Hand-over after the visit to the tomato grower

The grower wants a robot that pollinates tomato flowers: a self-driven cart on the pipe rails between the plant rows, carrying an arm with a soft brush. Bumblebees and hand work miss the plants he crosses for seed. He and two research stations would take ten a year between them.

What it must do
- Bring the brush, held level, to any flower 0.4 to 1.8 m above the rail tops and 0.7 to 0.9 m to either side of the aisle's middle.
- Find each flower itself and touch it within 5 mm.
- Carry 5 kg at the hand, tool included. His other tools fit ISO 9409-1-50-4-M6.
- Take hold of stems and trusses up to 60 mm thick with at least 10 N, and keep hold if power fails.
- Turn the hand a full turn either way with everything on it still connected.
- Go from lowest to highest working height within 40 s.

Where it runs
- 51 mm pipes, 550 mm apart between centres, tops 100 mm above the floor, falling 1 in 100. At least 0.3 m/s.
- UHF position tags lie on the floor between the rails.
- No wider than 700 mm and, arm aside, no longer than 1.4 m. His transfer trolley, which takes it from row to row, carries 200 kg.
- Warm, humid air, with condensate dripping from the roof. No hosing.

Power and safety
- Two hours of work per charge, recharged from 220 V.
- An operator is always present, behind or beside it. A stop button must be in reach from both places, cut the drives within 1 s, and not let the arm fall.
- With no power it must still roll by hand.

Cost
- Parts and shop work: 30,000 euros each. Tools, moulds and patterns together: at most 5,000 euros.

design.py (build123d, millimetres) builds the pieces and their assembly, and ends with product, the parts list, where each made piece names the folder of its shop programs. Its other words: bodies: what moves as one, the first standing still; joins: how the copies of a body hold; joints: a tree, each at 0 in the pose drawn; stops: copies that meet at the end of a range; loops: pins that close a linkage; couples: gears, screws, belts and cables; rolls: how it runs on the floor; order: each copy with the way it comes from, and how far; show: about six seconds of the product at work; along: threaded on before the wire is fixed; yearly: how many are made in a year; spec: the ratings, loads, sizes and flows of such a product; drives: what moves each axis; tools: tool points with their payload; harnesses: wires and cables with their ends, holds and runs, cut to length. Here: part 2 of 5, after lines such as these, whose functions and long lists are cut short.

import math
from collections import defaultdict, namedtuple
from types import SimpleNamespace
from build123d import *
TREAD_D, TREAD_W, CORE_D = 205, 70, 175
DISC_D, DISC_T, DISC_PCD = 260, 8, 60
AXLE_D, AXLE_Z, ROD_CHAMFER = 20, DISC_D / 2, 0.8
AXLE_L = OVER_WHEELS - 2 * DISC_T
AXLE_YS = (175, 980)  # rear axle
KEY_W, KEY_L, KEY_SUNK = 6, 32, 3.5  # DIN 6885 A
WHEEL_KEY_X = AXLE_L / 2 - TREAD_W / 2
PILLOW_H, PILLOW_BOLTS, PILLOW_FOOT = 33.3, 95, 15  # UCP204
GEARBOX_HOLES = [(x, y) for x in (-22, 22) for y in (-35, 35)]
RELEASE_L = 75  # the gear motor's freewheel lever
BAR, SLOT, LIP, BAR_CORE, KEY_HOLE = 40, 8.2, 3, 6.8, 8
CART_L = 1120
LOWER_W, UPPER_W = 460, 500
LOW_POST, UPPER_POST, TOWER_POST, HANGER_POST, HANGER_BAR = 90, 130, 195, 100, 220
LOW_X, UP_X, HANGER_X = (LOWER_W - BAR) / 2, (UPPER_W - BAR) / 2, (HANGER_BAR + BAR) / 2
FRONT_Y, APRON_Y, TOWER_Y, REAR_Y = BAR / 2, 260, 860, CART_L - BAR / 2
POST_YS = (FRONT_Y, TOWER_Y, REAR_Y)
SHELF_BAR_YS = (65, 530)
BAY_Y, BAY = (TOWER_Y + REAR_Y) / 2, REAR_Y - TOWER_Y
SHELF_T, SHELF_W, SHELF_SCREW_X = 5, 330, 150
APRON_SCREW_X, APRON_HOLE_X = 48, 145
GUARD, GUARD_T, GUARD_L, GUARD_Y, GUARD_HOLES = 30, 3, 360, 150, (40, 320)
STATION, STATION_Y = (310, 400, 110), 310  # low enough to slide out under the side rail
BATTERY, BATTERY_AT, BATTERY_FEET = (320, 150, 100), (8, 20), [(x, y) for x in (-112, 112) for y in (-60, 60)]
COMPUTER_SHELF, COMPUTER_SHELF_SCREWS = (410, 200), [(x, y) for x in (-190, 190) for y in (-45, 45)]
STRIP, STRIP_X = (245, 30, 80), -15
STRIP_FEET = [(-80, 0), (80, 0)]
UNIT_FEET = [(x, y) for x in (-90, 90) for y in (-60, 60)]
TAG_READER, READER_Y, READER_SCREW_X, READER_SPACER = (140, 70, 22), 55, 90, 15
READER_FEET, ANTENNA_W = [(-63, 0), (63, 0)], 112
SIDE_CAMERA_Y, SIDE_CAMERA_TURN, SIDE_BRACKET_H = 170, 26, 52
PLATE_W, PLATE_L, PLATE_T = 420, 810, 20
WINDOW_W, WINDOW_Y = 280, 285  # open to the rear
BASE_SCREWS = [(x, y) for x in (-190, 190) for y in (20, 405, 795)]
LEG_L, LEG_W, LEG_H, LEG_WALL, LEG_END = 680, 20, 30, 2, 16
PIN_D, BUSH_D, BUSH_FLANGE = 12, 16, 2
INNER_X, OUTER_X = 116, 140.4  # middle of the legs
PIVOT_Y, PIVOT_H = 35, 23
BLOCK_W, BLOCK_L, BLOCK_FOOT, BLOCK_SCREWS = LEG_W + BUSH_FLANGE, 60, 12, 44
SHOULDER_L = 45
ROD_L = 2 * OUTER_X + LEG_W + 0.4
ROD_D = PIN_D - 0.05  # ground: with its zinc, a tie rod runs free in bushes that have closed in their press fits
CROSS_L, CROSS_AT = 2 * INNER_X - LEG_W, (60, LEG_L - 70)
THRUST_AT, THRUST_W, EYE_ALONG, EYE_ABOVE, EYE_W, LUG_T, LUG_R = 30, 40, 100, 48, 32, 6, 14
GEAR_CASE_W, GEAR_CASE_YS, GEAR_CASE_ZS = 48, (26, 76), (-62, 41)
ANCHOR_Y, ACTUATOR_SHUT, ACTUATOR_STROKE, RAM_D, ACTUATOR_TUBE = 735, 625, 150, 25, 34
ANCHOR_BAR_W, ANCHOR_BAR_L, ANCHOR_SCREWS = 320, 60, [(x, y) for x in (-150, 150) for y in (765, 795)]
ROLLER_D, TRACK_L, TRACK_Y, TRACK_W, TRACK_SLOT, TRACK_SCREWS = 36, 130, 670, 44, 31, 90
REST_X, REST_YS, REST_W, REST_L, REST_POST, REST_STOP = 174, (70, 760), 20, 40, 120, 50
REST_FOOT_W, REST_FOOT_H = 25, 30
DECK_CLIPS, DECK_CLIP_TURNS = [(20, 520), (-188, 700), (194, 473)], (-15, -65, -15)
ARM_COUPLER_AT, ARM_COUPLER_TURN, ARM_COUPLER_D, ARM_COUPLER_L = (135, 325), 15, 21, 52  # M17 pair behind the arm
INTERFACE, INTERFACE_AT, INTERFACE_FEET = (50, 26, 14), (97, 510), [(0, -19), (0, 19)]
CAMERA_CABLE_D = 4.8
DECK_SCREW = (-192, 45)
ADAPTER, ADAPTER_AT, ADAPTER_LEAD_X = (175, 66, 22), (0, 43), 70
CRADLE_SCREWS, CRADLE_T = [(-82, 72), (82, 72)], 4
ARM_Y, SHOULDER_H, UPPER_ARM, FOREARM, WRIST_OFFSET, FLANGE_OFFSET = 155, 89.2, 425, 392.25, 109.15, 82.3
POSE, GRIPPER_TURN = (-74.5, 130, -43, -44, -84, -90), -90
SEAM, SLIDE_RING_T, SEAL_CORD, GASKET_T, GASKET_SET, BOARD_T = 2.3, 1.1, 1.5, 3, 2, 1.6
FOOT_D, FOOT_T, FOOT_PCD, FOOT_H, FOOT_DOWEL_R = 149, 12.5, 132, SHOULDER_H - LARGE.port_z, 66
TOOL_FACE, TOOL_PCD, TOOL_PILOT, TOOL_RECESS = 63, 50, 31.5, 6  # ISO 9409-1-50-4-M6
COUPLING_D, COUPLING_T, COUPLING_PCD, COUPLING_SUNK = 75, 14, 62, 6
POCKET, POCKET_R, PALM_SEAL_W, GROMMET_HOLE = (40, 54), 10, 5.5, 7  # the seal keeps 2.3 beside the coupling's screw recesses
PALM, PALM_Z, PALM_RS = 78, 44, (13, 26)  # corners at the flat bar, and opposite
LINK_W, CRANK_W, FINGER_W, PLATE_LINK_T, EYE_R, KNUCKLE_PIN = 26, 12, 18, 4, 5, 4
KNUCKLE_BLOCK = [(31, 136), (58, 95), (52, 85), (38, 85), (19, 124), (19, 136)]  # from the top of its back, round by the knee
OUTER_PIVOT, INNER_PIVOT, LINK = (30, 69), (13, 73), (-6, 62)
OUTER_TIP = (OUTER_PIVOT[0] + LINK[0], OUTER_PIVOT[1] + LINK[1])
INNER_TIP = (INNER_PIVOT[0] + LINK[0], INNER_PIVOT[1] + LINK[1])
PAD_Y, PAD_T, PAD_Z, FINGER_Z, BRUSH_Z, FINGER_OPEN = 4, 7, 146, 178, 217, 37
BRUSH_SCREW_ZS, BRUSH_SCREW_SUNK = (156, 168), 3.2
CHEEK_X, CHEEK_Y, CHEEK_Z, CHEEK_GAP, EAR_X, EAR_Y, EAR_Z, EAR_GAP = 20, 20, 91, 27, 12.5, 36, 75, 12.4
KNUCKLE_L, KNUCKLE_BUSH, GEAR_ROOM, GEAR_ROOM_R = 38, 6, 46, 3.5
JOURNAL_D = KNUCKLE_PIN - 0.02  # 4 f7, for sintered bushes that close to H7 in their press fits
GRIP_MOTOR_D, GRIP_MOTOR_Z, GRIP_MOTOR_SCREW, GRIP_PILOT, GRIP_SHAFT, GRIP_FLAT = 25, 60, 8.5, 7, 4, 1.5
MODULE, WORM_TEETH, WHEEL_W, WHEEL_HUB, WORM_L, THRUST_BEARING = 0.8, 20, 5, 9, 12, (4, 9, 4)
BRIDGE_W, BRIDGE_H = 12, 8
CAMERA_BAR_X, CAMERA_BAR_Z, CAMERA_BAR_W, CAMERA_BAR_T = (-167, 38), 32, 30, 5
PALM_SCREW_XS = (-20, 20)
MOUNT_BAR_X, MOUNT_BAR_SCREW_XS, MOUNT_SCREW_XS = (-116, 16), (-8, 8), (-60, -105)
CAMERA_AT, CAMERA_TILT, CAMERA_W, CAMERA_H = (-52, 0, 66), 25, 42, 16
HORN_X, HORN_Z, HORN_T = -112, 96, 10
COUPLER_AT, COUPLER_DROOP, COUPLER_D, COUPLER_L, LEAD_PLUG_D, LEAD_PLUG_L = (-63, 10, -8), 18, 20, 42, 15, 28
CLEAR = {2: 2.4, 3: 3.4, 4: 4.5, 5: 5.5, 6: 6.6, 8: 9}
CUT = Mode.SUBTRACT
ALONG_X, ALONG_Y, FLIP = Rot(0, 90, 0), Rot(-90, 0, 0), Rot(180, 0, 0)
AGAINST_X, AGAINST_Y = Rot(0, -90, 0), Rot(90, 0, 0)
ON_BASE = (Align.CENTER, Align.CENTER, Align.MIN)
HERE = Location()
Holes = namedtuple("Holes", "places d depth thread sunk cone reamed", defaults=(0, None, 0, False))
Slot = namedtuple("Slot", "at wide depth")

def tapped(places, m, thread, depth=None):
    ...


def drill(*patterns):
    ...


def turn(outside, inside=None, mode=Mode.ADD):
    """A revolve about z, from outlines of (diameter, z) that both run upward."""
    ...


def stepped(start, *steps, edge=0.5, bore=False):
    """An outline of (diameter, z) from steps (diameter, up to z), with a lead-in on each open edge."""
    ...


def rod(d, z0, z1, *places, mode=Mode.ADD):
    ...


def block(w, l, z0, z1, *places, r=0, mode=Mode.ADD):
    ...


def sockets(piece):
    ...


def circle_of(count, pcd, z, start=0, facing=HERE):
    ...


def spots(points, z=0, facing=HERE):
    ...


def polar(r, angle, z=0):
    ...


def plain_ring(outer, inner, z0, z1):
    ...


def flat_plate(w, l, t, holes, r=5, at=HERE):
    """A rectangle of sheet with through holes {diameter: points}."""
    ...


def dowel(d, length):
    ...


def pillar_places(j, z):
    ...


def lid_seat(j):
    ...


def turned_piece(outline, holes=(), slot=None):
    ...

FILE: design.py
def board_notches(j):
    """Where the bus, motor and brake leads come round the board: (angle, from radius, width)."""
    return [(0, j.board / 2 - 2 * j.m, 2 * j.lead_hole), (j.motor_lead, j.lead_r - j.lead_hole / 2 + 0.5, j.lead_hole),
            (j.brake_lead, j.board / 2 - 7, 5)]


def board_sockets(j):
    """J2 faces the port; J1 for the hollow shaft, J3 for the motor and J4 for the brake stand upright."""
    return *j.sockets, polar(j.brake_socket_r, j.brake_lead)[:2]


def make_drive_board(j):
    with BuildPart() as board:
        with BuildSketch():
            Circle(j.board / 2)
            Circle(j.board_hole / 2, mode=CUT)
            with Locations(*pillar_places(j, 0)):
                Circle(1.6, mode=CUT)
            for at in j.pegs:  # of the bus sockets
                with Locations(at):
                    Circle(0.85, mode=CUT)
            for angle, r, wide in board_notches(j):
                with Locations(Rot(0, 0, angle) * Pos(r + 20, 0)):
                    RectangleRounded(40, wide, 2, mode=CUT)
        extrude(amount=BOARD_T)
    return board.part


def port_tie(j):
    """Where the bus is tied as it goes round the board's edge."""
    return j.room / 2 - 3.5, 0, j.board_z - 3


def make_wire_bridge(j):
    """It slips over two pillars, and the lid keeps it there. The bus is tied to its post above the hollow shaft, so that it hangs
    clear of the tube, and to its tongue at the board's edge: the twist stays between ties and off the plugs."""
    feet, low, high = pillar_places(j, 0)[::len(j.pillar_angles) - 1], j.tie_z - 6, j.tie_z - 2.5
    x, _, z = port_tie(j)
    post, tongue = Vector(j.bundle / 2 + 2, 0), Vector(x, j.bundle / 2 + 2)
    with BuildPart() as bridge:
        with BuildSketch(Plane.XY.offset(low)):
            for a, b in ((feet[0].position, post), (feet[1].position, post), (feet[0].position, tongue)):
                SlotCenterPoint((a + b) / 2, b, 3.6)
        extrude(amount=high - low)
        rod(8.6, j.board_z + BOARD_T, lid_seat(j), *feet)
        for at, start, end, bead in ((post, low, j.tie_z + 2.5, j.tie_z + 1.5), (tongue, z - 2.5, high, z - 2.5)):
            rod(4, start, end, Pos(at))
            rod(3, bead, bead + 1, Pos(at) * Pos(1.2, 0))  # keeps the tie on
        rod(6.6, 0, lid_seat(j), *feet, mode=CUT)
    return bridge.part


# ======== Gripper, brush and wrist camera


def across(point, x=0):
    """A knuckle's axis at (y, z)."""
    return Pos(x, *point) * ALONG_X


def coupling_outline():
    return stepped(-4, (TOOL_PILOT - 0.04, 0), (COUPLING_D, COUPLING_T)), stepped(-4, (22, COUPLING_T), bore=True)


TOOL_DOWEL = Rot(0, 0, -GRIPPER_TURN) * Pos(TOOL_PCD / 2, 0)
COUPLING_SLOT = Slot(TOOL_DOWEL * FLIP, 6.02, 6)


def coupling_holes():
    return [Holes(circle_of(4, TOOL_PCD, COUPLING_T, 45), CLEAR[6], COUPLING_T + 0.5, sunk=(11, COUPLING_SUNK)), tapped(palm_screws(COUPLING_T), 4, 10)]


def palm_screws(z):
    return [Pos(polar(COUPLING_PCD / 2, a, z)) for a in (20, 160, 200, 340)]


def make_coupling():
    return turned_piece(coupling_outline(), coupling_holes(), COUPLING_SLOT)


def bar_screws(xs, side, out=0):
    """On the flat bar's side (1), or the mount bar's (-1)."""
    return [Pos(x, side * (PALM / 2 + out), CAMERA_BAR_Z) * (ALONG_Y if side > 0 else AGAINST_Y) for x in xs]


def palm_bar_screws(out=0):
    return bar_screws(PALM_SCREW_XS, 1, out) + bar_screws(MOUNT_BAR_SCREW_XS, -1, out)


GRIP_OUTLET = Pos(0, 0, 21) * AGAINST_X
WORM_ZS = (INNER_PIVOT[1] - WORM_L / 2, INNER_PIVOT[1] + WORM_L / 2)
THRUST_ZS = (WORM_ZS[0] - THRUST_BEARING[2], WORM_ZS[1] + THRUST_BEARING[2])  # the body's seat, and the bridge
POCKET_Z, PALM_SCREW_Z, MOTOR_ROOM = PALM_Z - 4, COUPLING_T + 8, GRIP_MOTOR_D + 5


def bridge_screws(x):
    return [Pos(side * x, y, THRUST_ZS[1] + 3) * facing for side, facing in ((1, ALONG_X), (-1, AGAINST_X)) for y in (-BRIDGE_W / 4, BRIDGE_W / 4)]


def knuckle_seats():
    """The inner ends of the bushes in cheeks and ears."""
    return [Pos(side * (gap / 2 + 0.2), *pivot) * facing for pivot, gap in ((INNER_PIVOT, CHEEK_GAP), (OUTER_PIVOT, EAR_GAP))
            for side, facing in ((1, ALONG_X), (-1, AGAINST_X))]


def gripper_seats():
    """The bushes' seats, reamed in line through both cheeks and both ears."""
    return [pin_holes([(-y, z), (y, z)], 2 * x, KNUCKLE_BUSH) for (y, z), x in ((INNER_PIVOT, CHEEK_X), (OUTER_PIVOT, EAR_X))]


def gripper_holes():
    """For the motor's pilot, shaft and screws, then for the palm's and the bridge's screws, the grommet and the bars."""
    floor, web = Pos(0, 0, GRIP_MOTOR_Z) * FLIP, THRUST_ZS[0] - GRIP_MOTOR_Z
    return [Holes([floor], GRIP_SHAFT + 0.6, web + 1, sunk=(GRIP_PILOT + 0.05, 1.5)),
            Holes(circle_of(2, 2 * GRIP_MOTOR_SCREW, THRUST_ZS[0]), CLEAR[3], web + 1),
            Holes(palm_screws(PALM_Z), CLEAR[4], PALM_Z - COUPLING_T + 1, sunk=(8, PALM_Z - PALM_SCREW_Z)),
            Holes(bridge_screws(CHEEK_X), CLEAR[3], CHEEK_X - CHEEK_GAP / 2 + 1),
            Holes([GRIP_OUTLET * Pos(0, 0, PALM / 2)], GROMMET_HOLE, (PALM - POCKET[0]) / 2 + 1), tapped(palm_bar_screws(), 4, 8.2, 9.8)]


def palm_seal_room(high):
    with BuildPart() as room:
        block(*(side + 2 * PALM_SEAL_W for side in POCKET), 0, high, r=POCKET_R + PALM_SEAL_W)
    return room.part


def make_palm_gasket():
    """Closed-cell foam in a rebate round the gripper's pocket, squeezed by a third on the coupling"""
    with BuildPart() as gasket:
        add(palm_seal_room(GASKET_T))
        block(*POCKET, 0, GASKET_T, r=POCKET_R, mode=CUT)
    return gasket.part


def make_gripper_grommet():
    return turned_piece((stepped(-8, (GROMMET_HOLE + 0.4, 0), (10, 2), edge=0.4), stepped(-8, (4, 2), edge=0)))


def palm_sketch():
    with BuildSketch(mode=Mode.PRIVATE) as outline:
        Rectangle(PALM, PALM)
        for end, r in zip((-1, 0), PALM_RS):
            fillet(outline.vertices().group_by(Axis.Y)[end], r)
    return outline.sketch


def neck_sketch():
    """The gear case between the cheeks, with the ears of the outer knuckles."""
    with BuildSketch(mode=Mode.PRIVATE) as outline:
        Rectangle(2 * CHEEK_X, 2 * CHEEK_Y)
        Rectangle(2 * EAR_X, 2 * EAR_Y)
        fillet(outline.vertices().sort_by_distance((0, 0))[:4], 6.5)
    return outline.sketch


def cheek_outline():
    """Over the top of a cheek, as (y, z)."""
    side = [(CHEEK_Y, EAR_Z + 6), (CHEEK_Y - 10, CHEEK_Z)]
    return [*[(-y, z) for y, z in side], *reversed(side)]


def make_gripper_body():
    floor = THRUST_ZS[0]
    with BuildPart() as body:
        extrude(Pos(0, 0, COUPLING_T) * palm_sketch(), PALM_Z - COUPLING_T)
        extrude(Pos(0, 0, PALM_Z) * neck_sketch(), EAR_Z - PALM_Z)
        with BuildSketch(Plane.YZ):
            Polygon((CHEEK_Y, floor), *reversed(cheek_outline()), (-CHEEK_Y, floor), align=None)
        extrude(amount=CHEEK_X, both=True)
        block(CHEEK_GAP, PALM, EAR_Z, CHEEK_Z, mode=CUT)
        block(CHEEK_GAP, GEAR_ROOM, floor, EAR_Z, r=GEAR_ROOM_R, mode=CUT)
        block(EAR_GAP, PALM, floor, EAR_Z, mode=CUT)
        rod(MOTOR_ROOM, 0, GRIP_MOTOR_Z, mode=CUT)
        block(*POCKET, 0, POCKET_Z, r=POCKET_R, mode=CUT)
        add(Pos(0, 0, COUPLING_T) * palm_seal_room(GASKET_SET), mode=CUT)
        drill(*gripper_seats(), *gripper_holes())
    return body.part


def pin_holes(points, wide, d):
    return Holes([across(p, wide / 2) for p in points], d, wide + 1, reamed=True)


def eye_tangent(eye, start, side, r=EYE_R):
    """Where a line from start touches that side of an eye."""
    way = Vector(start) - Vector(eye)
    touch = Vector(eye) + way.normalized().rotate(Axis.Z, side * math.degrees(math.acos(r / way.length))) * r
    return touch.X, touch.Y


def link_sketch(a, b):
    with BuildSketch(Plane.YZ, mode=Mode.PRIVATE) as outline:
        SlotCenterPoint((Vector(a) + Vector(b)) / 2, b, 2 * EYE_R)
    return outline.sketch


def outer_link_sketch():
    """The knuckle block, and the crank that tapers from its underside to the eye."""
    back, knee, heel, toe, *inside = KNUCKLE_BLOCK
    with BuildSketch(Plane.YZ, mode=Mode.PRIVATE) as outline:
        Polygon(*reversed(inside), toe, eye_tangent(OUTER_PIVOT, toe, 1), eye_tangent(OUTER_PIVOT, heel, -1), heel, knee, back, align=None)
        fillet(outline.vertices().filter_by(lambda v: v.Y > KNUCKLE_Z), 2)
        fillet(outline.vertices().sort_by_distance(toe)[0], 4.5)
        with Locations(OUTER_PIVOT):
            Circle(EYE_R)
    return outline.sketch


KNUCKLE_Z = KNUCKLE_BLOCK[2][1]  # under it, the link narrows to its crank
KNUCKLE_LEAN = math.degrees(math.atan2(KNUCKLE_BLOCK[1][0] - KNUCKLE_BLOCK[0][0], KNUCKLE_BLOCK[0][1] - KNUCKLE_BLOCK[1][1]))
# The finger's heel lies in a pocket under the knuckle's closed back: its middle on the floor, with z pointing out
HEEL_POCKET, HEEL_ROOM, HEEL_R = Pos(0, *OUTER_TIP) * Rot(90 + KNUCKLE_LEAN, 0, 0) * Pos(0, 4, -EYE_R - 1), (FINGER_W + 0.2, 30), 4.5


def outer_link_holes():
    return [pin_holes([OUTER_PIVOT], LINK_W, JOURNAL_D - 0.03), pin_holes([OUTER_TIP], LINK_W, KNUCKLE_PIN - 0.02)]


def make_outer_link():
    with BuildPart() as link:
        extrude(outer_link_sketch(), LINK_W / 2, both=True)
        block(LINK_W, 200, 0, KNUCKLE_Z, *spots([(side * (CRANK_W + LINK_W) / 2, 0) for side in (-1, 1)]), mode=CUT)
        block(*HEEL_ROOM, 0, 30, HEEL_POCKET, r=HEEL_R, mode=CUT)
        drill(*outer_link_holes())
    return link.part


def inner_link_holes():
    return [pin_holes([INNER_PIVOT, INNER_TIP], PLATE_LINK_T, KNUCKLE_PIN - 0.02)]


SQUARE_HOLE = KNUCKLE_PIN + 0.02  # the knuckle shaft's square carries the torque from wheel to links, and times them


def make_inner_link():
    with BuildPart() as link:
        extrude(link_sketch(INNER_PIVOT, INNER_TIP), PLATE_LINK_T / 2, both=True)
        drill(*inner_link_holes())
        block(SQUARE_HOLE, SQUARE_HOLE, -PLATE_LINK_T, PLATE_LINK_T, across(INNER_PIVOT), mode=CUT)
    return link.part


KNUCKLE_BLANK, KNUCKLE_PIN_L = 5.5, 2 * CRANK_W


def knuckle_shaft_outline():
    end = KNUCKLE_L / 2
    return stepped(-end, (JOURNAL_D, -CHEEK_GAP / 2), (KNUCKLE_BLANK, CHEEK_GAP / 2), (JOURNAL_D, end), edge=0.25), None


def make_knuckle_shaft():
    with BuildPart() as shaft:
        turn(*knuckle_shaft_outline())
        block(KNUCKLE_PIN, KNUCKLE_PIN, -KNUCKLE_L, KNUCKLE_L, mode=Mode.INTERSECT)
    return shaft.part


def make_knuckle_pin():
    """Ground to size: it is pressed into the outer link, and turns in the ears' bushes."""
    return dowel(JOURNAL_D, KNUCKLE_PIN_L)


def make_knuckle_bush():
    return turned_piece((stepped(0, (KNUCKLE_BUSH + 0.03, KNUCKLE_BUSH), edge=0.3), stepped(0, (KNUCKLE_PIN + 0.03, KNUCKLE_BUSH), edge=0.2, bore=True)))


def finger_sketch():
    (y, z), neck = INNER_TIP, (PAD_Y + PAD_T, PAD_Z + 4)
    with BuildSketch(Plane.YZ, mode=Mode.PRIVATE) as outline:
        Polygon((y - EYE_R, z), OUTER_TIP, eye_tangent(OUTER_TIP, neck, -1), neck, (neck[0], FINGER_Z), (PAD_Y, FINGER_Z),
                (PAD_Y, PAD_Z - 2), (y - EYE_R, z + 4), align=None)
        fillet(outline.vertices().filter_by(lambda v: z + 1 < v.Y < FINGER_Z - 1), 4.5)
        fillet(outline.vertices().group_by(Axis.Y)[-1], 1)
        SlotCenterPoint((Vector(INNER_TIP) + Vector(OUTER_TIP)) / 2, OUTER_TIP, 2 * EYE_R)
    return outline.sketch


def finger_holes():
    return [pin_holes([INNER_TIP, OUTER_TIP], FINGER_W, KNUCKLE_PIN + 0.03), tapped(brush_screws(PAD_Y), 3, 4.2, 5.2)]


def brush_screws(y):
    return [Pos(0, y, z) * AGAINST_Y for z in BRUSH_SCREW_ZS]


def make_finger():
    with BuildPart() as finger:
        extrude(finger_sketch(), FINGER_W / 2, both=True)
        drill(*finger_holes())
    return finger.part


BRUSH_SEAT_Z = FINGER_Z - 4


def make_brush_holder():
    with BuildPart() as holder:
        block(FINGER_W, 2 * PAD_Y, PAD_Z + 2, FINGER_Z + 2, r=1.5)
        rod(5.6, BRUSH_SEAT_Z, BRUSH_Z, mode=CUT)
        drill(Holes(brush_screws(-PAD_Y), CLEAR[3], 2 * PAD_Y, sunk=(6.2, BRUSH_SCREW_SUNK)))
    return holder.part


def make_brush():
    with BuildPart() as brush:
        with BuildSketch(Plane.XZ):
            with BuildLine():
                Polyline((0, BRUSH_Z), (0, BRUSH_SEAT_Z), (2.75, BRUSH_SEAT_Z), (2.75, FINGER_Z + 4))
                Spline((2.75, FINGER_Z + 4), (6, BRUSH_Z - 23), (8.5, BRUSH_Z - 9), (6, BRUSH_Z - 1.5), (0, BRUSH_Z), tangents=((0.2, 1), (-1, 0)))
            make_face()
        revolve()
    return brush.part


def gripper_motor_holes():
    return tapped(circle_of(2, 2 * GRIP_MOTOR_SCREW, GRIP_MOTOR_Z), 3, 6)


def make_gripper_motor():
    with BuildPart() as motor:
        turn(stepped(COUPLING_T + 2, (GRIP_MOTOR_D - 0.6, 38), (GRIP_MOTOR_D, GRIP_MOTOR_Z), (GRIP_PILOT, GRIP_MOTOR_Z + 1.2), edge=0.3))
        rod(GRIP_SHAFT + 0.06, GRIP_MOTOR_Z - 10, CHEEK_Z, mode=CUT)
        rod(12.1, GRIP_MOTOR_Z - 10, GRIP_MOTOR_Z - 7.95, mode=CUT)
        drill(gripper_motor_holes())
    return motor.part


def make_gripper_motor_shaft():
    with BuildPart() as shaft:
        turn(stepped(GRIP_MOTOR_Z - 10, (12, GRIP_MOTOR_Z - 8), (GRIP_SHAFT - 0.01, GRIP_MOTOR_Z + 30), edge=0.3))  # with the last planet carrier
        block(2, GRIP_SHAFT, WORM_ZS[0] - 1, CHEEK_Z, Pos(GRIP_FLAT + 1, 0), mode=CUT)
    return shaft.part


LEAD, FLANK, BACKLASH = math.pi * MODULE, math.radians(20), 0.06
WHEEL_PITCH_D = MODULE * WORM_TEETH
WORM_PITCH_D = 2 * INNER_PIVOT[0] - WHEEL_PITCH_D
WORM_D, WORM_ROOT = WORM_PITCH_D + 2 * MODULE, WORM_PITCH_D - 2.5 * MODULE
WORM_CHAMFER = 2  # to below the root, so that the thread ends blunt
LEAD_ANGLE = math.degrees(math.atan(MODULE / WORM_PITCH_D))  # 4.6 degrees: it locks itself


def worm_gap(d):
    return LEAD / 2 + BACKLASH + (d - WORM_PITCH_D) * math.tan(FLANK)


def worm_bore():
    with BuildSketch(mode=Mode.PRIVATE) as bore:
        Circle(GRIP_SHAFT / 2 + 0.015)
        with Locations((GRIP_FLAT + 1.02, 0)):
            Rectangle(2, GRIP_SHAFT, mode=CUT)
    return bore.sketch


def make_worm():
    """It slides on the flat of the motor's shaft, so its thrust goes into its own two bearings"""
    start, over = -3 * LEAD, WORM_D + 0.4
    with BuildSketch(Plane.XZ, mode=Mode.PRIVATE) as gap:
        Polygon(*[(d / 2, start + side * worm_gap(d) / 2) for d, side in ((WORM_ROOT, -1), (over, -1), (over, 1), (WORM_ROOT, 1))], align=None)
    groove = sweep(gap.sketch, Helix(LEAD, LEAD, WORM_PITCH_D / 2, (0, 0, start)), is_frenet=True)
    with BuildPart() as worm:
        rod(WORM_D, -WORM_L / 2, WORM_L / 2, Rot(0, 0, 45))
        chamfer(worm.edges().filter_by(GeomType.CIRCLE), WORM_CHAMFER)
        for k in range(6):
            add(Pos(0, 0, k * LEAD) * groove, mode=CUT)
        extrude(worm_bore(), WORM_L, both=True, mode=CUT)
    return worm.part


WHEEL_TIMING = 90 / WORM_TEETH  # the square stands a quarter pitch off a tooth, so that a wheel turned over fits the worm's other side


def wheel_outline():
    half = FINGER_W / 2 + 0.2
    return stepped(-half, (WHEEL_HUB, -WHEEL_W / 2), (WHEEL_PITCH_D + 2 * MODULE, WHEEL_W / 2), (WHEEL_HUB, half), edge=0.2), None


def make_worm_wheel():
    pitch, twist = WHEEL_PITCH_D / 2, math.degrees(2 * WHEEL_W * MODULE / WORM_PITCH_D / WHEEL_PITCH_D)
    base, root, tip = pitch * math.cos(FLANK), pitch - 1.25 * MODULE, pitch + 1.1 * MODULE

    def flank(r, side):
        roll = math.acos(min(1, base / r))
        return polar(r, side * math.degrees((LEAD / 2 - BACKLASH) / WHEEL_PITCH_D + math.tan(FLANK) - FLANK - math.tan(roll) + roll))

    with BuildSketch(mode=Mode.PRIVATE) as tooth:
        with BuildLine():
            Polyline(flank(base, 1), flank(root - 0.3, 1), flank(root - 0.3, -1), flank(base, -1))
            for side in (-1, 1):
                Spline(*[flank(base + (tip - base) * k / 4, side) for k in range(5)])
            Line(flank(tip, -1), flank(tip, 1))
        make_face()
    with BuildSketch(Pos(0, 0, -WHEEL_W / 2) * Rot(0, 0, -twist / 2), mode=Mode.PRIVATE) as teeth:
        Circle(root)
        with PolarLocations(0, WORM_TEETH):
            add(tooth.sketch)
    with BuildPart() as wheel:
        add(Solid.extrude_linear_with_rotation(teeth.sketch.face(), (0, 0, -WHEEL_W / 2), (0, 0, WHEEL_W), twist))
        rod(WHEEL_HUB + 1, -FINGER_W, FINGER_W)
        turn(*wheel_outline(), Mode.INTERSECT)
        block(SQUARE_HOLE, SQUARE_HOLE, -FINGER_W, FINGER_W, Rot(0, 0, WHEEL_TIMING), mode=CUT)
    return wheel.part


def make_thrust_seat():
    bore, outer, _ = THRUST_BEARING
    return plain_ring(outer, bore + 0.2, 0, 1.2)


def make_thrust_race():
    """The shaft's washer with the ball cage"""
    bore, outer, high = THRUST_BEARING
    return turned_piece((stepped(1.2, (outer - 0.6, high - 1.2), (outer - 0.2, high), edge=0), stepped(1.2, (bore + 0.02, high), edge=0)))


def bridge_holes():
    return [Holes([Pos(0, 0, THRUST_ZS[1]) * FLIP], GRIP_SHAFT + 0.03, BRIDGE_H + 1, reamed=True), tapped(bridge_screws(CHEEK_GAP / 2), 3, 6.5)]


def make_worm_bridge():
    """It takes the thrust of the grip, and the end of the motor's shaft runs in it."""
    with BuildPart() as bridge:
        block(CHEEK_GAP, BRIDGE_W, THRUST_ZS[1], THRUST_ZS[1] + BRIDGE_H)
        drill(*bridge_holes())
    return bridge.part


def make_camera_bar():
    start, end = CAMERA_BAR_X
    return flat_plate(end - start, CAMERA_BAR_W, CAMERA_BAR_T, {CLEAR[4]: [(x, 0) for x in PALM_SCREW_XS]}, 1, Pos((start + end) / 2, 0))


def make_mount_bar():
    start, end = MOUNT_BAR_X
    return flat_plate(end - start, CAMERA_BAR_W, CAMERA_BAR_T, {CLEAR[4]: [(x, 0) for x in MOUNT_BAR_SCREW_XS + MOUNT_SCREW_XS]}, 1, Pos((start + end) / 2, 0))


CAMERA = Pos(CAMERA_AT) * Rot(0, CAMERA_TILT, 0)
CAMERA_FEET, CAMERA_SEAT_T = [(10, -10), (10, 10)], 5
CAMERA_SOCKET = Pos(-6, CAMERA_W / 2, CAMERA_H / 2 - 0.5) * ALONG_Y * Rot(0, 0, -CAMERA_TILT)
CAMERA_PLUG, CAMERA_PLUG_L, CAMERA_PLUG_H = CAMERA * CAMERA_SOCKET, 30, 9
COUPLER = Pos(COUPLER_AT) * Rot(0, -90 - COUPLER_DROOP, 0)
LEAD_PLUG, LEAD_CLIP = COUPLER * Pos(0, 0, COUPLER_L), (9, 17)  # the clip lies in the plug's waist
MOUNT_ZS, HANGER_YS = (CAMERA_BAR_Z - 6, CAMERA_BAR_Z + 6), (COUPLER_AT[1] - 4, COUPLER_AT[1] + 4)
LEAD_TIE, LOOP_TIE = (-91, 5), (-108, 12)  # bridges for cable ties, as (x, z)


def make_camera_mount():
    low, top = MOUNT_ZS
    with BuildPart() as mount:
        block(70, 58, low, top, Pos(HORN_X + 35, 29 - PALM / 2), r=3)
        block(36, 18, low, top, Pos(HORN_X + 26, -17), r=4, mode=CUT)
        block(28, 34, -CAMERA_SEAT_T, 0, CAMERA * Pos(4, 0), r=3)
        with BuildSketch(Plane.XZ):  # web under the camera's seat
            Polygon((-58, top), (-44, top), *[point_xz(CAMERA * Pos(x, 0, -1)) for x in (12, -4)], align=None)
        extrude(amount=4, both=True)
        with BuildSketch(Plane.XZ) as horn:  # it keeps leaves off the camera's plug
            Polygon((HORN_X, low), (-80, low), (-80, 70), (-92, 72), (-95, 82), (HORN_X, HORN_Z), align=None)
            fillet(horn.vertices().filter_by(lambda v: v.Y > top), 1.5)
        extrude(amount=HORN_T / 2, both=True)
        with BuildSketch(Plane.XZ.offset(-HANGER_YS[1])) as hanger:  # for the gripper's coupler and the spare turn of its lead
            Polygon((-128, low + 2), (-111, -2), (-124, -15), (-120, -23), (-110, -19), (-103, -7), (-73, 2), (-76, 9), (-98, low + 2), align=None)
            fillet(hanger.vertices(), 2)
            with Locations(Pos(LEAD_TIE), Pos(LOOP_TIE) * Rot(0, 0, -60)), GridLocations(0, 7, 1, 2):
                Rectangle(4, 2, mode=CUT)
        extrude(amount=HANGER_YS[1] - HANGER_YS[0])
        rod(LEAD_PLUG_D + 3, *LEAD_CLIP, LEAD_PLUG)
        rod(LEAD_PLUG_D - 1.8, *LEAD_CLIP, LEAD_PLUG, mode=CUT)
        block(LEAD_PLUG_D, LEAD_PLUG_D - 3.2, *LEAD_CLIP, LEAD_PLUG * Pos(-LEAD_PLUG_D / 2, 0), mode=CUT)
        for span in ((0, LEAD_CLIP[0]), (LEAD_CLIP[1], LEAD_PLUG_L)):
            rod(LEAD_PLUG_D + 1, *span, LEAD_PLUG, mode=CUT)
        feet = [CAMERA * at for at in spots(CAMERA_FEET)]
        rod(CLEAR[3], -CAMERA_SEAT_T, 0, *feet, mode=CUT)
        rod(6.5, -45, -20, *feet, mode=CUT)  # ways for the screws
        rod(5, -10, 0, *bar_screws(MOUNT_SCREW_XS, -1), mode=CUT)
    return mount.part


def point_xz(at):
    return at.position.X, at.position.Z

def make_gripper_coupler():
    """Its lead enters at z = 0, and the plug screws into its far end."""
    d, end = COUPLER_D, COUPLER_L
    with BuildPart() as coupler:
        turn([(10, 0), (d - 5, 9), (d - 5, 11), (d, 15), (d, end - 4), (d - 4, end)])
        fillet(coupler.edges().filter_by(GeomType.CIRCLE).group_by(SortBy.RADIUS)[-1], 5)
        rod(2, 20, end - 9, *circle_of(10, d + 1, 0, 18), mode=CUT)  # grip
        rod(12, end - 8, end, mode=CUT)
    return coupler.part


def make_lead_plug():
    d, (low, high) = LEAD_PLUG_D, LEAD_CLIP
    return turned_piece(([*stepped(-7, (12, 0), (d, low - 0.2), (d - 2, high + 0.2), (d, high + 4), edge=0), (7, LEAD_PLUG_L)], None))


def make_camera_plug():
    """Angled: its cable leaves along -x."""
    with BuildPart() as plug:
        turn(stepped(-6, (8, 0), (10, CAMERA_PLUG_H + 6), edge=0))
        fillet(plug.edges().sort_by(Axis.Z)[-1], 1.5)
        with Locations(Pos(0, 0, CAMERA_PLUG_H) * AGAINST_X):
            Cone(4.2, 3, CAMERA_PLUG_L, align=ON_BASE)
    return plug.part


def wrist_camera_holes():
    return tapped(spots(CAMERA_FEET, 0, FLIP), 3, 4)


def make_wrist_camera():
    with BuildPart() as camera:
        block(CAMERA_W, CAMERA_W, 0, CAMERA_H, r=7)
        fillet(camera.edges().group_by(Axis.Z)[-1], 4)
        fillet(camera.edges().group_by(Axis.Z)[0], 2.5)
        rod(10, CAMERA_H - 1, CAMERA_H, *spots([(0, -9), (0, 9)]), mode=CUT)
        drill(wrist_camera_holes())
        rod(8, -7, 0, CAMERA_SOCKET, mode=CUT)
    return camera.part


# ======== Cart: frame


def profile_section(cells=1):
    """Slotted profile, 40 x 40 or 80 x 40."""
    half, reach = BAR / 2, (cells - 1) * BAR / 2
    side = [(SLOT / 2, half + 1), (SLOT / 2, half - LIP), (10.5, half - LIP), (10.5, 12.6), (5.4, 7.5)]
    cores = sorted({-reach, reach})
    with BuildSketch(mode=Mode.PRIVATE) as section:
        RectangleRounded(cells * BAR, BAR, 2)
        with Locations(*[Pos(x, 0) * Rot(0, 0, a) for x in cores for a in (0, 180)], Pos(-reach, 0) * Rot(0, 0, 90), Pos(reach, 0) * Rot(0, 0, -90)):
            Polygon(*[(-x, y) for x, y in side], *reversed(side), align=None, mode=CUT)
        with Locations(*[(x, 0) for x in cores]):
            Circle(BAR_CORE / 2, mode=CUT)
        with GridLocations(cells * BAR - 9, BAR - 9, 2, 2):
            Rectangle(5, 5, mode=CUT)
        if cells == 2:
            quarter = [(12.5, 5.4), (7, 10.9), (7, 17.5)]
            right = [(x, -y) for x, y in reversed(quarter)] + quarter
            Polygon(*right, *[(-x, -y) for x, y in right], align=None, mode=CUT)
    return section.sketch


BOTH_ENDS, TOP_END = (0, 1), (1,)
# length, cells, ends tapped, key holes along x (at z), key holes along y (at x, z)
MEMBERS = {
    "Long rail": (CART_L, 2, (), (*POST_YS, APRON_Y), [(BAR / 2, y) for y in POST_YS]),
    "Lower bar": (LOWER_W - 4 * BAR, 1, BOTH_ENDS, (BAR / 2, LOWER_W - 4.5 * BAR), ()),
    "Upper bar": (UPPER_W - 4 * BAR, 1, BOTH_ENDS, (), ()),
    "Wide bar": (UPPER_W, 1, (), [UPPER_W / 2 + x for x in (-UP_X, -LOW_X, LOW_X, UP_X)], [(0, BAR / 2), (0, UPPER_W - BAR / 2)]),
    "Middle rail": (TOWER_Y - FRONT_Y - BAR, 1, BOTH_ENDS, [y - BAR for y in SHELF_BAR_YS], ()),
    "Shelf bar": (UPPER_W - 2 * BAR, 1, BOTH_ENDS, (), ()),
    "Low post": (LOW_POST, 1, BOTH_ENDS, (), ()),
    "Upper post": (UPPER_POST, 1, BOTH_ENDS, (BAR / 2,), ()),
    "Tower post": (TOWER_POST, 1, TOP_END, (), ()),
    "Hanger post": (HANGER_POST, 1, BOTH_ENDS, (BAR / 2,), ()),
    "Hanger bar": (HANGER_BAR, 1, BOTH_ENDS, (), ()),
}


def member_ends(name):
    length, _, ends, _, _ = MEMBERS[name]
    return [Pos(0, 0, length) if top else FLIP for top in ends]


def member_holes(name):
    _, cells, _, along_x, along_y = MEMBERS[name]
    holes = [Holes([Pos(cells * BAR / 2, 0, z) * ALONG_X for z in along_x], KEY_HOLE, cells * BAR - 10),
             Holes([Pos(x, BAR / 2, z) * ALONG_Y for x, z in along_y], KEY_HOLE, BAR - 10),
             tapped(member_ends(name), 8, 15)]
    return [h for h in holes if h.places]


def make_member(name):
    length, cells = MEMBERS[name][:2]
    with BuildPart() as member:
        extrude(profile_section(cells), length)
        drill(*member_holes(name))
    return member.part


def make_corner_bracket():
    with BuildPart() as bracket:
        with BuildSketch():
            Polygon((0, 0), (38, 0), (38, 5), (5, 38), (0, 38), align=None)
        extrude(amount=14, both=True)
        block(40, 40, -11, 11, Pos(25, 25), mode=CUT)
        rod(CLEAR[8], 0, 5, Pos(24, 0) * ALONG_Y, Pos(0, 24) * ALONG_X, mode=CUT)
    return bracket.part


TIE_MOUNT_H = 6


def make_tie_mount():
    with BuildPart() as saddle:
        block(16, 16, 0, 2, r=2)
        block(10, 10, 2, TIE_MOUNT_H)
        block(10, 6, 2, TIE_MOUNT_H - 1.5, HERE, Rot(0, 0, 90), mode=CUT)
        barb = [(4, 0), (4, -1.5), (1, -1.5), (1, -8.6), (3.7, -LIP), (4.6, -LIP), (1, -10.5)]  # catches behind the slot's lips
        with BuildSketch(Plane.XZ):
            Polygon(*[(-x, z) for x, z in barb], *reversed(barb), align=None)
        extrude(amount=4, both=True)
    return saddle.part


APRON_SCREWS = [(x, y) for x in (-APRON_SCREW_X, APRON_SCREW_X) for y in (FRONT_Y, APRON_Y)]
FRONT_SHELF_SCREWS = [(x, y) for x in (-SHELF_SCREW_X, SHELF_SCREW_X) for y in SHELF_BAR_YS]
REAR_SHELF_SCREWS = [(x, y) for x in (-SHELF_SCREW_X, SHELF_SCREW_X) for y in (-BAY / 2, BAY / 2)]
CHARGER, CHARGER_Y = (230, 150, 55), 160


def make_apron():
    side = [(185, 2), (125, 85), (125, APRON_Y + BAR / 2)]
    with BuildPart() as apron:
        with BuildSketch() as outline:
            Polygon(*side, *[(-x, y) for x, y in reversed(side)], align=None)
            fillet(outline.vertices(), 5)
        extrude(amount=SHELF_T)
        rod(CLEAR[8], 0, SHELF_T, *spots(APRON_SCREWS), mode=CUT)
        rod(CLEAR[4], 0, SHELF_T, *[Pos(0, CHARGER_Y) * at for at in spots(UNIT_FEET)], mode=CUT)
        rod(CLEAR[5], 0, SHELF_T, *spots([(-APRON_HOLE_X, 30), (APRON_HOLE_X, 30)]), mode=CUT)
    return apron.part


def make_front_shelf():
    near, far = SHELF_BAR_YS
    feet = [(x, STATION_Y + y) for x, y in UNIT_FEET] + [(STRIP_X + x, near + y) for x, y in STRIP_FEET]
    return flat_plate(SHELF_W, far - near + 30, SHELF_T, {CLEAR[8]: FRONT_SHELF_SCREWS, CLEAR[4]: feet}, at=Pos(0, (near + far) / 2))


def make_rear_shelf():
    return flat_plate(SHELF_W, BAY + 30, SHELF_T, {CLEAR[8]: REAR_SHELF_SCREWS, CLEAR[4]: shifted(BATTERY_FEET, BATTERY_AT)})


def make_computer_shelf():
    return flat_plate(*COMPUTER_SHELF, SHELF_T, {CLEAR[8]: COMPUTER_SHELF_SCREWS, CLEAR[4]: UNIT_FEET})


READER_SCREWS = [(-READER_SCREW_X, 0), (READER_SCREW_X, 0)]


def make_reader_plate():
    with BuildPart() as plate:
        add(flat_plate(205, 115, SHELF_T, {CLEAR[8]: READER_SCREWS, CLEAR[4]: [(x, READER_Y + y) for x, y in READER_FEET]}, at=Pos(0, 40)))
        # The antenna looks down through this window, which is open to the rear so that no ring of metal closes round it
        block(ANTENNA_W, 2 * TAG_READER[1] - 4, 0, SHELF_T, Pos(0, READER_Y + TAG_READER[1] / 2), r=4, mode=CUT)
    return plate.part


def make_reader_spacer():
    return plain_ring(16, 8.4, 0, READER_SPACER)


def guard_holes():
    return [Holes([Pos(GUARD_T, GUARD / 2, z) * ALONG_X for z in GUARD_HOLES], CLEAR[8], GUARD_T + 1)]


def make_side_guard():
    with BuildPart() as guard:
        with BuildSketch():
            Polygon((0, 0), (GUARD, 0), (GUARD, GUARD_T), (GUARD_T, GUARD_T), (GUARD_T, GUARD), (0, GUARD), align=None)
        extrude(amount=GUARD_L)
        drill(*guard_holes())
    return guard.part


SIDE_CAMERA = Pos(10, 0, SIDE_BRACKET_H) * Rot(0, 0, SIDE_CAMERA_TURN)
SIDE_CAMERA_FEET, SIDE_BRACKET_SCREWS = [(0, -10), (0, 10)], [(0, -32), (0, 58)]


def make_side_bracket():
    with BuildPart() as bracket:
        with BuildSketch(Plane.XZ) as outline:
            Polygon((-14, 0), (19, 0), (19, PLATE_T + 1), (40, PLATE_T + 1), (40, SIDE_BRACKET_H), (-9, SIDE_BRACKET_H), (-14, 20), align=None)
            fillet(outline.vertices(), 1)
        extrude(amount=42, both=True)
        block(24, 40, 0, 5, Pos(0, 50), r=6)
        rod(CLEAR[8], 0, 5, *spots(SIDE_BRACKET_SCREWS), mode=CUT)
        rod(15, 5, SIDE_BRACKET_H, *spots(SIDE_BRACKET_SCREWS), mode=CUT)
        rod(CLEAR[3], -5, 0, *[SIDE_CAMERA * at for at in spots(SIDE_CAMERA_FEET)], mode=CUT)
        rod(6.5, -SIDE_BRACKET_H, -5, *[SIDE_CAMERA * at for at in spots(SIDE_CAMERA_FEET)], mode=CUT)
    return bracket.part


def side_camera_holes():
    return tapped(spots(SIDE_CAMERA_FEET, 0, FLIP), 3, 4)


def make_side_camera():
    with BuildPart() as camera:
        with BuildSketch(Plane.YZ), Locations((0, 12.5)):
            SlotOverall(90, 25)
        extrude(amount=12, both=True)
        fillet(camera.edges().group_by(Axis.X)[-1], 4)
        drill(side_camera_holes())
        sockets("Side camera")
    return camera.part


def make_side_camera_glass():
    with BuildPart() as glass:
        with BuildSketch(Plane.YZ.offset(-12)), Locations((0, 12.5)):
            SlotOverall(87, 22)
            with Locations((-32, 0), (-17, 0), (8, 0), (32, 0)):
                Circle(4, mode=CUT)
        extrude(amount=-1)
    return glass.part


# ======== Cart: running gear


def axle_holes():
    return [tapped([Pos(AXLE_L / 2, 0) * ALONG_X, Pos(-AXLE_L / 2, 0) * AGAINST_X], 8, 20)]


AXLE_KEY_XS = (-WHEEL_KEY_X, 0, WHEEL_KEY_X)


def make_axle():
    with BuildPart() as axle:
        rod(AXLE_D - 0.03, -AXLE_L / 2, AXLE_L / 2, ALONG_X)  # bright bar, h9
        chamfer(axle.edges().filter_by(GeomType.CIRCLE), ROD_CHAMFER)
        with BuildSketch(Plane.XY.offset(AXLE_D / 2)), Locations(*[(x, 0) for x in AXLE_KEY_XS]):
            SlotOverall(KEY_L, KEY_W)
        extrude(amount=-KEY_SUNK, mode=CUT)
        drill(*axle_holes())
    return axle.part


def keyed_bore(length):
    """A bore along x for the axle, with its keyway on top."""
    rod(AXLE_D + 0.03, -length / 2, length / 2, ALONG_X, mode=CUT)
    block(length, KEY_W + 0.03, 0, AXLE_D / 2 + 2.8, mode=CUT)


def wheel_holes():
    return tapped([ALONG_X * at for at in circle_of(4, DISC_PCD, TREAD_W / 2, 45)], 6, 14)


def make_wheel_core():
    with BuildPart() as core:
        rod(CORE_D, -TREAD_W / 2, TREAD_W / 2, ALONG_X)
        for side in (ALONG_X, AGAINST_X):
            add(side * plain_ring(CORE_D - 16, DISC_PCD + 18, 6, TREAD_W), mode=CUT)
        keyed_bore(TREAD_W)
        drill(wheel_holes())
    return core.part


def make_tread():
    with BuildPart() as tread:
        rod(TREAD_D, -TREAD_W / 2, TREAD_W / 2, ALONG_X)
        fillet(tread.edges().filter_by(GeomType.CIRCLE), 3)
        rod(CORE_D, -TREAD_W, TREAD_W, ALONG_X, mode=CUT)
    return tread.part


def disc_holes():
    return [Holes(circle_of(4, DISC_PCD, DISC_T, 45), CLEAR[6], DISC_T + 1, cone=13.5), Holes([Pos(0, 0, DISC_T)], CLEAR[8], DISC_T + 1, cone=18)]


def make_wheel_flange():
    with BuildPart() as disc:
        rod(DISC_D, 0, DISC_T)
        drill(*disc_holes())
    return disc.part


def make_pillow_block():  # hangs under the rail, its origin on the axle
    with BuildPart() as case:
        block(38, 127, PILLOW_H - PILLOW_FOOT, PILLOW_H, r=10)
        block(26, 63, 0, PILLOW_H - 1)
        rod(63.4, -13, 13, ALONG_X)
        rod(28.3, -20, 20, ALONG_X, mode=CUT)
        rod(47, 8.5, 20, ALONG_X, AGAINST_X, mode=CUT)
        block(13, 18, 0, PILLOW_H, *spots([(0, -PILLOW_BOLTS / 2), (0, PILLOW_BOLTS / 2)]), r=6.4, mode=CUT)
    return case.part


GRUB = Pos(-14.5, 0, -AXLE_D / 2) * FLIP


def make_pillow_ring():
    with BuildPart() as ring:
        rod(28.2, -18.3, 12.7, ALONG_X)
        rod(AXLE_D + 0.02, -20, 20, ALONG_X, mode=CUT)
        rod(6, -2, 6, GRUB, mode=CUT)
    return ring.part


def quarter_turn_stem():
    """The stem of a bought unit's knob or lever, under z = 0, with the dog that ends its turn."""
    with BuildPart() as stem:
        rod(8, -10, 1)
        block(8, 3, -10, -6, Pos(4, 0))
    return stem.part


def quarter_turn_room():
    with BuildPart() as room:
        rod(8.1, -10.05, 0)
        block(10, 10, -10.05, -5.95, Pos(3.5, -3.5))
        rod(17, -11, 0, mode=Mode.INTERSECT)
    return room.part


RELEASE = Pos(0, 50, 5) * ALONG_Y * Rot(0, 0, 180)
GEARBOX_TOP = PILLOW_H + BAR


def travel_motor_holes():
    return tapped(spots(GEARBOX_HOLES, GEARBOX_TOP), 6, 13)


def make_travel_motor():
    with BuildPart() as motor:
        block(64, 100, -48, GEARBOX_TOP)
        fillet(motor.edges().filter_by(Axis.X).group_by(Axis.Z)[0], 30)
        rod(80, 50, 60, Pos(0, 0, 40) * AGAINST_Y)
        rod(70, 60, 200, Pos(0, 0, 40) * AGAINST_Y)
        rod(35.1, -40, 40, ALONG_X, mode=CUT)
        rod(66.1, -10.1, 10.1, ALONG_X, mode=CUT)
        add(RELEASE * quarter_turn_room(), mode=CUT)
        drill(travel_motor_holes())
    return motor.part


def make_travel_release():
    """Pushed down a quarter turn, it draws the dog clutch out of the worm wheel, and the cart rolls by hand"""
    with BuildPart() as lever:
        add(quarter_turn_stem())
        rod(18, 0.1, 30)
        block(RELEASE_L, 14, 22, 30, Pos(RELEASE_L / 2, 0), r=6)
    return lever.part


def make_travel_output():
    with BuildPart() as sleeve:
        rod(35, -36, 36, ALONG_X)
        rod(66, -10, 10, ALONG_X)
        keyed_bore(72)
    return sleeve.part


TORQUE_SCREWS = [(x, REAR_Y - AXLE_YS[1]) for x in (-25, 25)]


def make_torque_plate():
    return flat_plate(80, 185, SHELF_T, {CLEAR[8]: TORQUE_SCREWS, CLEAR[6]: GEARBOX_HOLES}, at=Pos(0, 44))


# ======== Scissor lift. A leg runs along y from its first pivot.


def box_tube(w, h, wall, start, end, plane):
    with BuildSketch(plane.offset(start), mode=Mode.PRIVATE) as section:
        RectangleRounded(w, h, wall + 1)
        RectangleRounded(w - 2 * wall, h - 2 * wall, 1, mode=CUT)
    extrude(section.sketch, end - start)


def leg_holes():
    return [Holes([Pos(LEG_W / 2, y) * ALONG_X for y in (0, LEG_L / 2, LEG_L)], BUSH_D, LEG_W + 2, reamed=True)]


def make_leg():
    with BuildPart() as leg:
        box_tube(LEG_W, LEG_H, LEG_WALL, -LEG_END, LEG_L + LEG_END, Plane(ALONG_Y))
        drill(*leg_holes())
    return leg.part


def vent_holes():
    return [Holes([Pos(CROSS_L / 3, 0, -LEG_H / 2) * FLIP], 4, 5)]


def cross_tube(wide, wall):
    with BuildPart() as tube:
        box_tube(wide, LEG_H, wall, -CROSS_L / 2, CROSS_L / 2, Plane.YZ)
        drill(*vent_holes())
    return tube.part


def make_cross_tube():
    return cross_tube(LEG_H, LEG_WALL)


def make_thrust_tube():
    return cross_tube(THRUST_W, LEG_WALL + 1)


LUG_EYE = (EYE_ALONG - THRUST_AT, EYE_ABOVE)  # from the middle of the thrust tube


def lug_holes():
    return [Holes([across(LUG_EYE, LUG_T / 2)], PIN_D + 0.2, LUG_T + 1)]


def make_actuator_lug():
    """It sits on the thrust tube's top and rear faces."""
    y, z = THRUST_W / 2, LEG_H / 2
    brow, heel = (5 - y, z + 8), (y + 4, 2)
    with BuildPart() as lug:
        with BuildSketch(Plane.YZ):
            Polygon(brow, (brow[0], z), (y, z), (y, heel[1]), heel, eye_tangent(LUG_EYE, heel, 1, LUG_R), eye_tangent(LUG_EYE, brow, -1, LUG_R), align=None)
            with Locations(LUG_EYE):
                Circle(LUG_R)
        extrude(amount=LUG_T / 2, both=True)
        drill(*lug_holes())
    return lug.part


def make_pivot_bush():
    return turned_piece((stepped(-LEG_W, (BUSH_D + 0.04, 0), (22, BUSH_FLANGE), edge=0.3), stepped(-LEG_W, (PIN_D + 0.04, BUSH_FLANGE), edge=0.3, bore=True)))


def make_pin_sleeve():
    return make_pivot_bush()


def tie_rod_holes():
    return [tapped([Pos(ROD_L / 2, 0) * ALONG_X, Pos(-ROD_L / 2, 0) * AGAINST_X], 8, 17)]


def make_tie_rod():
    with BuildPart() as tie:
        rod(ROD_D, -ROD_L / 2, ROD_L / 2, ALONG_X)
        chamfer(tie.edges().filter_by(GeomType.CIRCLE), ROD_CHAMFER)
        drill(*tie_rod_holes())
    return tie.part


def pivot_block_sketch():
    with BuildSketch(Plane.YZ, mode=Mode.PRIVATE) as outline:
        Rectangle(BLOCK_L, BLOCK_FOOT, align=(Align.CENTER, Align.MIN))
        Rectangle(24, PIVOT_H, align=(Align.CENTER, Align.MIN))
        fillet(outline.vertices().filter_by(lambda v: abs(v.Y - BLOCK_FOOT) < 0.1 and abs(v.X) < 13), 4.5)
        with Locations((0, PIVOT_H)):
            Circle(12)
    return outline.sketch


BLOCK_FEET = [(0, -BLOCK_SCREWS / 2), (0, BLOCK_SCREWS / 2)]


def pivot_block_holes():
    eye = pin_holes([(0, PIVOT_H)], BLOCK_W, PIN_D + 0.03)._replace(cone=PIN_D + 1)
    return [eye, Holes([Pos(-BLOCK_W / 2, 0, PIVOT_H) * AGAINST_X], PIN_D - 0.2, 1, cone=eye.cone), Holes(spots(BLOCK_FEET, BLOCK_FOOT), CLEAR[6], BLOCK_FOOT + 1)]


def make_pivot_block():
    with BuildPart() as pivot:
        extrude(pivot_block_sketch(), BLOCK_W / 2, both=True)
        drill(*pivot_block_holes())
    return pivot.part


def roller_outline():
    return stepped(-BLOCK_W / 2, (ROLLER_D, BLOCK_W / 2), edge=1), stepped(-BLOCK_W / 2, (PIN_D + 0.03, BLOCK_W / 2), bore=True)


def make_roller():
    return turned_piece(roller_outline())


TRACK_H = 2 * PIVOT_H
TRACK_FEET = [((TRACK_W + TRACK_SLOT) / 2, y) for y in (-TRACK_SCREWS / 2, TRACK_SCREWS / 2)]


def track_holes():
    return [Holes(spots(TRACK_FEET, TRACK_H), CLEAR[6], TRACK_H + 1, sunk=(11, 8))]


def make_track():  # open toward -x
    with BuildPart() as track:
        block(TRACK_W, TRACK_L, 0, TRACK_H, Pos(TRACK_W / 2, 0))
        block(2 * TRACK_SLOT, TRACK_L, PIVOT_H - ROLLER_D / 2, PIVOT_H + ROLLER_D / 2 + 0.3, mode=CUT)
        drill(*track_holes())
    return track.part


REST_FEET = [(0, -10), (0, 10)]


def rest_holes():
    return [tapped(spots(REST_FEET, 0, FLIP), 6, 14)]


def rest(height):
    with BuildPart() as post:
        block(REST_W, REST_L, 0, height)
        drill(*rest_holes())
    return post.part


def make_rest_post():
    return rest(REST_POST)


def rest_foot_holes():
    return [Holes(spots(REST_FEET, REST_FOOT_H), CLEAR[6], REST_FOOT_H + 1)]


def make_rest_foot():
    with BuildPart() as foot:
        block(REST_FOOT_W, REST_L, 0, REST_FOOT_H)
        drill(*rest_foot_holes())
    return foot.part


def make_deck_stop():
    return rest(REST_STOP)


REST_PLACES = [Pos(side * REST_X, y) for side in (-1, 1) for y in REST_YS]
BASE_BLOCKS = [Pos(side * (OUTER_X - BUSH_FLANGE / 2), PIVOT_Y) for side in (-1, 1)]
LEG_PITCH = OUTER_X - INNER_X
BASE_TRACKS = [Pos(side * (OUTER_X + LEG_PITCH / 2), TRACK_Y) * Rot(0, 0, 90 - 90 * side) for side in (-1, 1)]
DECK_BLOCKS = [Pos(side * (INNER_X + BUSH_FLANGE / 2), PIVOT_Y, -PLATE_T) * FLIP for side in (-1, 1)]
DECK_TRACKS = [Pos(side * (OUTER_X - LEG_W / 2), TRACK_Y, -PLATE_T) * Rot(0, 0, 90 - 90 * side) * FLIP for side in (-1, 1)]


def feet_of(places, feet, z=0, facing=HERE):
    return [at * foot for at in places for foot in spots(feet, z, facing)]


def base_holes():
    return [tapped(feet_of(BASE_BLOCKS, BLOCK_FEET) + feet_of(BASE_TRACKS, TRACK_FEET), 6, 15, PLATE_T + 0.5),
            Holes(spots(BASE_SCREWS), CLEAR[8], PLATE_T + 0.5, sunk=(15, 9)), tapped([Pos(ADAPTER_AT) * at for at in spots(CRADLE_SCREWS)], 4, 10),
            Holes(feet_of(REST_PLACES, REST_FEET, -PLATE_T, FLIP), CLEAR[6], PLATE_T + 0.5, sunk=(11, 7)), tapped(spots(ANCHOR_SCREWS), 8, 18, PLATE_T + 0.5)]


def base_sketch():
    with BuildSketch(mode=Mode.PRIVATE) as outline:
        Rectangle(PLATE_W, PLATE_L, align=(Align.CENTER, Align.MIN))
        with Locations((0, WINDOW_Y)):
            RectangleRounded(WINDOW_W, PLATE_L, 15, align=(Align.CENTER, Align.MIN), mode=CUT)
        fillet(outline.vertices().group_by(Axis.Y)[0] + outline.vertices().group_by(Axis.Y)[-1], 3)
    return outline.sketch


def make_lift_base():
    with BuildPart() as base:
        extrude(base_sketch(), -PLATE_T)
        drill(*base_holes())
    return base.part


FORK_W = SHOULDER_L - 0.6


def anchor_holes():
    return [pin_holes([(ANCHOR_Y, PLATE_T / 2)], FORK_W, PIN_D + 0.03), Holes(spots(ANCHOR_SCREWS, PLATE_T), CLEAR[8], PLATE_T + 0.5)]


def make_anchor_bar():
    """It closes the base's open end, and its fork takes the actuator's rod"""
    with BuildPart() as bar:
        block(ANCHOR_BAR_W, ANCHOR_BAR_L, 0, PLATE_T, Pos(0, PLATE_L - ANCHOR_BAR_L / 2), r=3)
        block(FORK_W, 40, 0, PLATE_T, Pos(0, ANCHOR_Y + 6), r=3)
        block(RAM_D + 1, 40, 0, PLATE_T, Pos(0, ANCHOR_Y), r=3, mode=CUT)
        drill(*anchor_holes())
    return bar.part


ARM_COUPLER = Pos(*ARM_COUPLER_AT, ARM_COUPLER_D / 2) * Rot(0, 0, ARM_COUPLER_TURN) * AGAINST_Y  # at the socket's mouth, with z toward the arm
SADDLE, SADDLE_FEET, SADDLE_EAR = Pos(ARM_COUPLER_AT) * Rot(0, 0, ARM_COUPLER_TURN) * Pos(0, 20), [(-19, 0), (19, 0)], 4
INTERFACE_PLACE = Pos(INTERFACE_AT) * Rot(0, 0, DECK_CLIP_TURNS[0])
INTERFACE_SOCKET = Pos(INTERFACE[0] / 2 + 4, 0, 6.5) * ALONG_X


def make_arm_socket():
    """The live half, on the cable from the box"""
    d = ARM_COUPLER_D
    with BuildPart() as socket:
        turn([(13, -ARM_COUPLER_L), *stepped(8 - ARM_COUPLER_L, (d, -26.2), (d - 3, -13.8), (d, 0), edge=0)])
        rod(15, -10, 0, mode=CUT)
    return socket.part


def make_arm_plug():
    d = ARM_COUPLER_D
    return turned_piece(([*stepped(-10, (15, 0), (d, 18), (d - 3, 34), (d - 1, ARM_COUPLER_L - 8)), (13, ARM_COUPLER_L)], None))


def make_socket_saddle():
    """It lies in the socket's waist"""
    r = ARM_COUPLER_D / 2
    with BuildPart() as saddle:
        block(2 * r + 4, 12, 0, 2 * r + 2)
        fillet(saddle.edges().filter_by(Axis.Y).group_by(Axis.Z)[-1], r)
        block(50, 12, 0, SADDLE_EAR, r=3)
        rod(2 * r - 3, -6, 6, Pos(0, 0, r) * ALONG_Y, mode=CUT)
        block(2 * r - 3, 12, 0, r, mode=CUT)
        rod(CLEAR[4], 0, SADDLE_EAR, *spots(SADDLE_FEET), mode=CUT)
    return saddle.part


def make_camera_interface():
    with BuildPart() as interface:
        add(unit(INTERFACE, (), 4))
        rod(8, -5, 0, INTERFACE_SOCKET)
        block(12, 50, 0, SADDLE_EAR, r=3)
        rod(CLEAR[4], 0, SADDLE_EAR, *spots(INTERFACE_FEET), mode=CUT)
    return interface.part


def deck_fittings(z=0):
    """The screws of clips, saddle and interface."""
    return spots(DECK_CLIPS, z) + feet_of([SADDLE], SADDLE_FEET, z) + feet_of([INTERFACE_PLACE], INTERFACE_FEET, z)


def deck_holes():
    foot = Pos(0, ARM_Y)
    return [tapped([foot * at for at in circle_of(4, FOOT_PCD, 0, 45)], 8, PLATE_T + 2.5),
            Holes([foot * at for at in circle_of(2, 2 * FOOT_DOWEL_R, 0, 90)], 7.98, 10, reamed=True),
            Holes(feet_of(REST_PLACES, REST_FEET), CLEAR[6], PLATE_T + 0.5, sunk=(11, 7)), tapped(deck_fittings(), 4, 10), tapped([Pos(DECK_SCREW)], 6, 12),
            tapped(feet_of(DECK_BLOCKS, BLOCK_FEET) + feet_of(DECK_TRACKS, TRACK_FEET), 6, 14.6, 16.6)]


def make_deck():
    with BuildPart() as deck:
        block(PLATE_W, PLATE_L, -PLATE_T, 0, Pos(0, PLATE_L / 2), r=3)
        drill(*deck_holes())
    return deck.part


CLIP_ARM, CLIP_CAMERA = (0, -10, 5.5), (0, 10, 5.5)


def make_deck_clip():  # holds the arm's cable and the camera's
    with BuildPart() as clip:
        block(12, 34, 0, 12, r=3)
        for at, d in ((CLIP_ARM, 7.3), (CLIP_CAMERA, CAMERA_CABLE_D + 0.1)):
            rod(d, -6, 6, Pos(at) * ALONG_X, mode=CUT)
            block(12, 0.7 * d, -at[2], 0, Pos(at), mode=CUT)
        rod(CLEAR[4], 0, 12, mode=CUT)
        rod(8, SADDLE_EAR, 12, mode=CUT)
    return clip.part


def make_lift_actuator():
    """Its rear eye is the origin, with the pin along x; the rod runs out along y."""
    (front, rear), (low, top) = GEAR_CASE_YS, GEAR_CASE_ZS
    with BuildPart() as case:
        with BuildSketch(Plane.XZ.offset(-rear)) as gear_case, Locations((0, (low + top) / 2)):
            Rectangle(GEAR_CASE_W, top - low)
            fillet(gear_case.vertices().group_by(Axis.Y)[-1], 13)
            fillet(gear_case.vertices().group_by(Axis.Y)[0], 23)
        extrude(amount=rear - front)
        fillet(case.edges().group_by(Axis.Y)[0], 5)
        with BuildSketch(Plane.XZ.offset(-front)), Locations((0, 5)):  # the eye's block
            SlotOverall(60, EYE_W, rotation=90)
        extrude(amount=front + 12)
        fillet(case.edges().group_by(Axis.Y)[0], 2)
        rod(20, 0, 15, Pos(0, 0, -4) * AGAINST_Y)  # stepped boss
        rod(12, 0, 18, Pos(0, 0, -4) * AGAINST_Y)
        block(24, 58, front + 6, rear - 4, Pos(-34, 0, 4) * ALONG_Y, r=4)  # cover of the end switches
        rod(6, front, front + 10, *[Pos(-38, 0, z) * ALONG_Y for z in (4, 22)], mode=CUT)
        rod(ACTUATOR_TUBE, rear, ACTUATOR_SHUT - 48, ALONG_Y)
        rod(RAM_D - 0.3, ACTUATOR_SHUT - RAM_L - 2, ACTUATOR_SHUT, ALONG_Y, mode=CUT)
        rod(PIN_D + 0.1, -EYE_W / 2, EYE_W / 2, ALONG_X, mode=CUT)
    return case.part


RAM_L = ACTUATOR_STROKE + 180
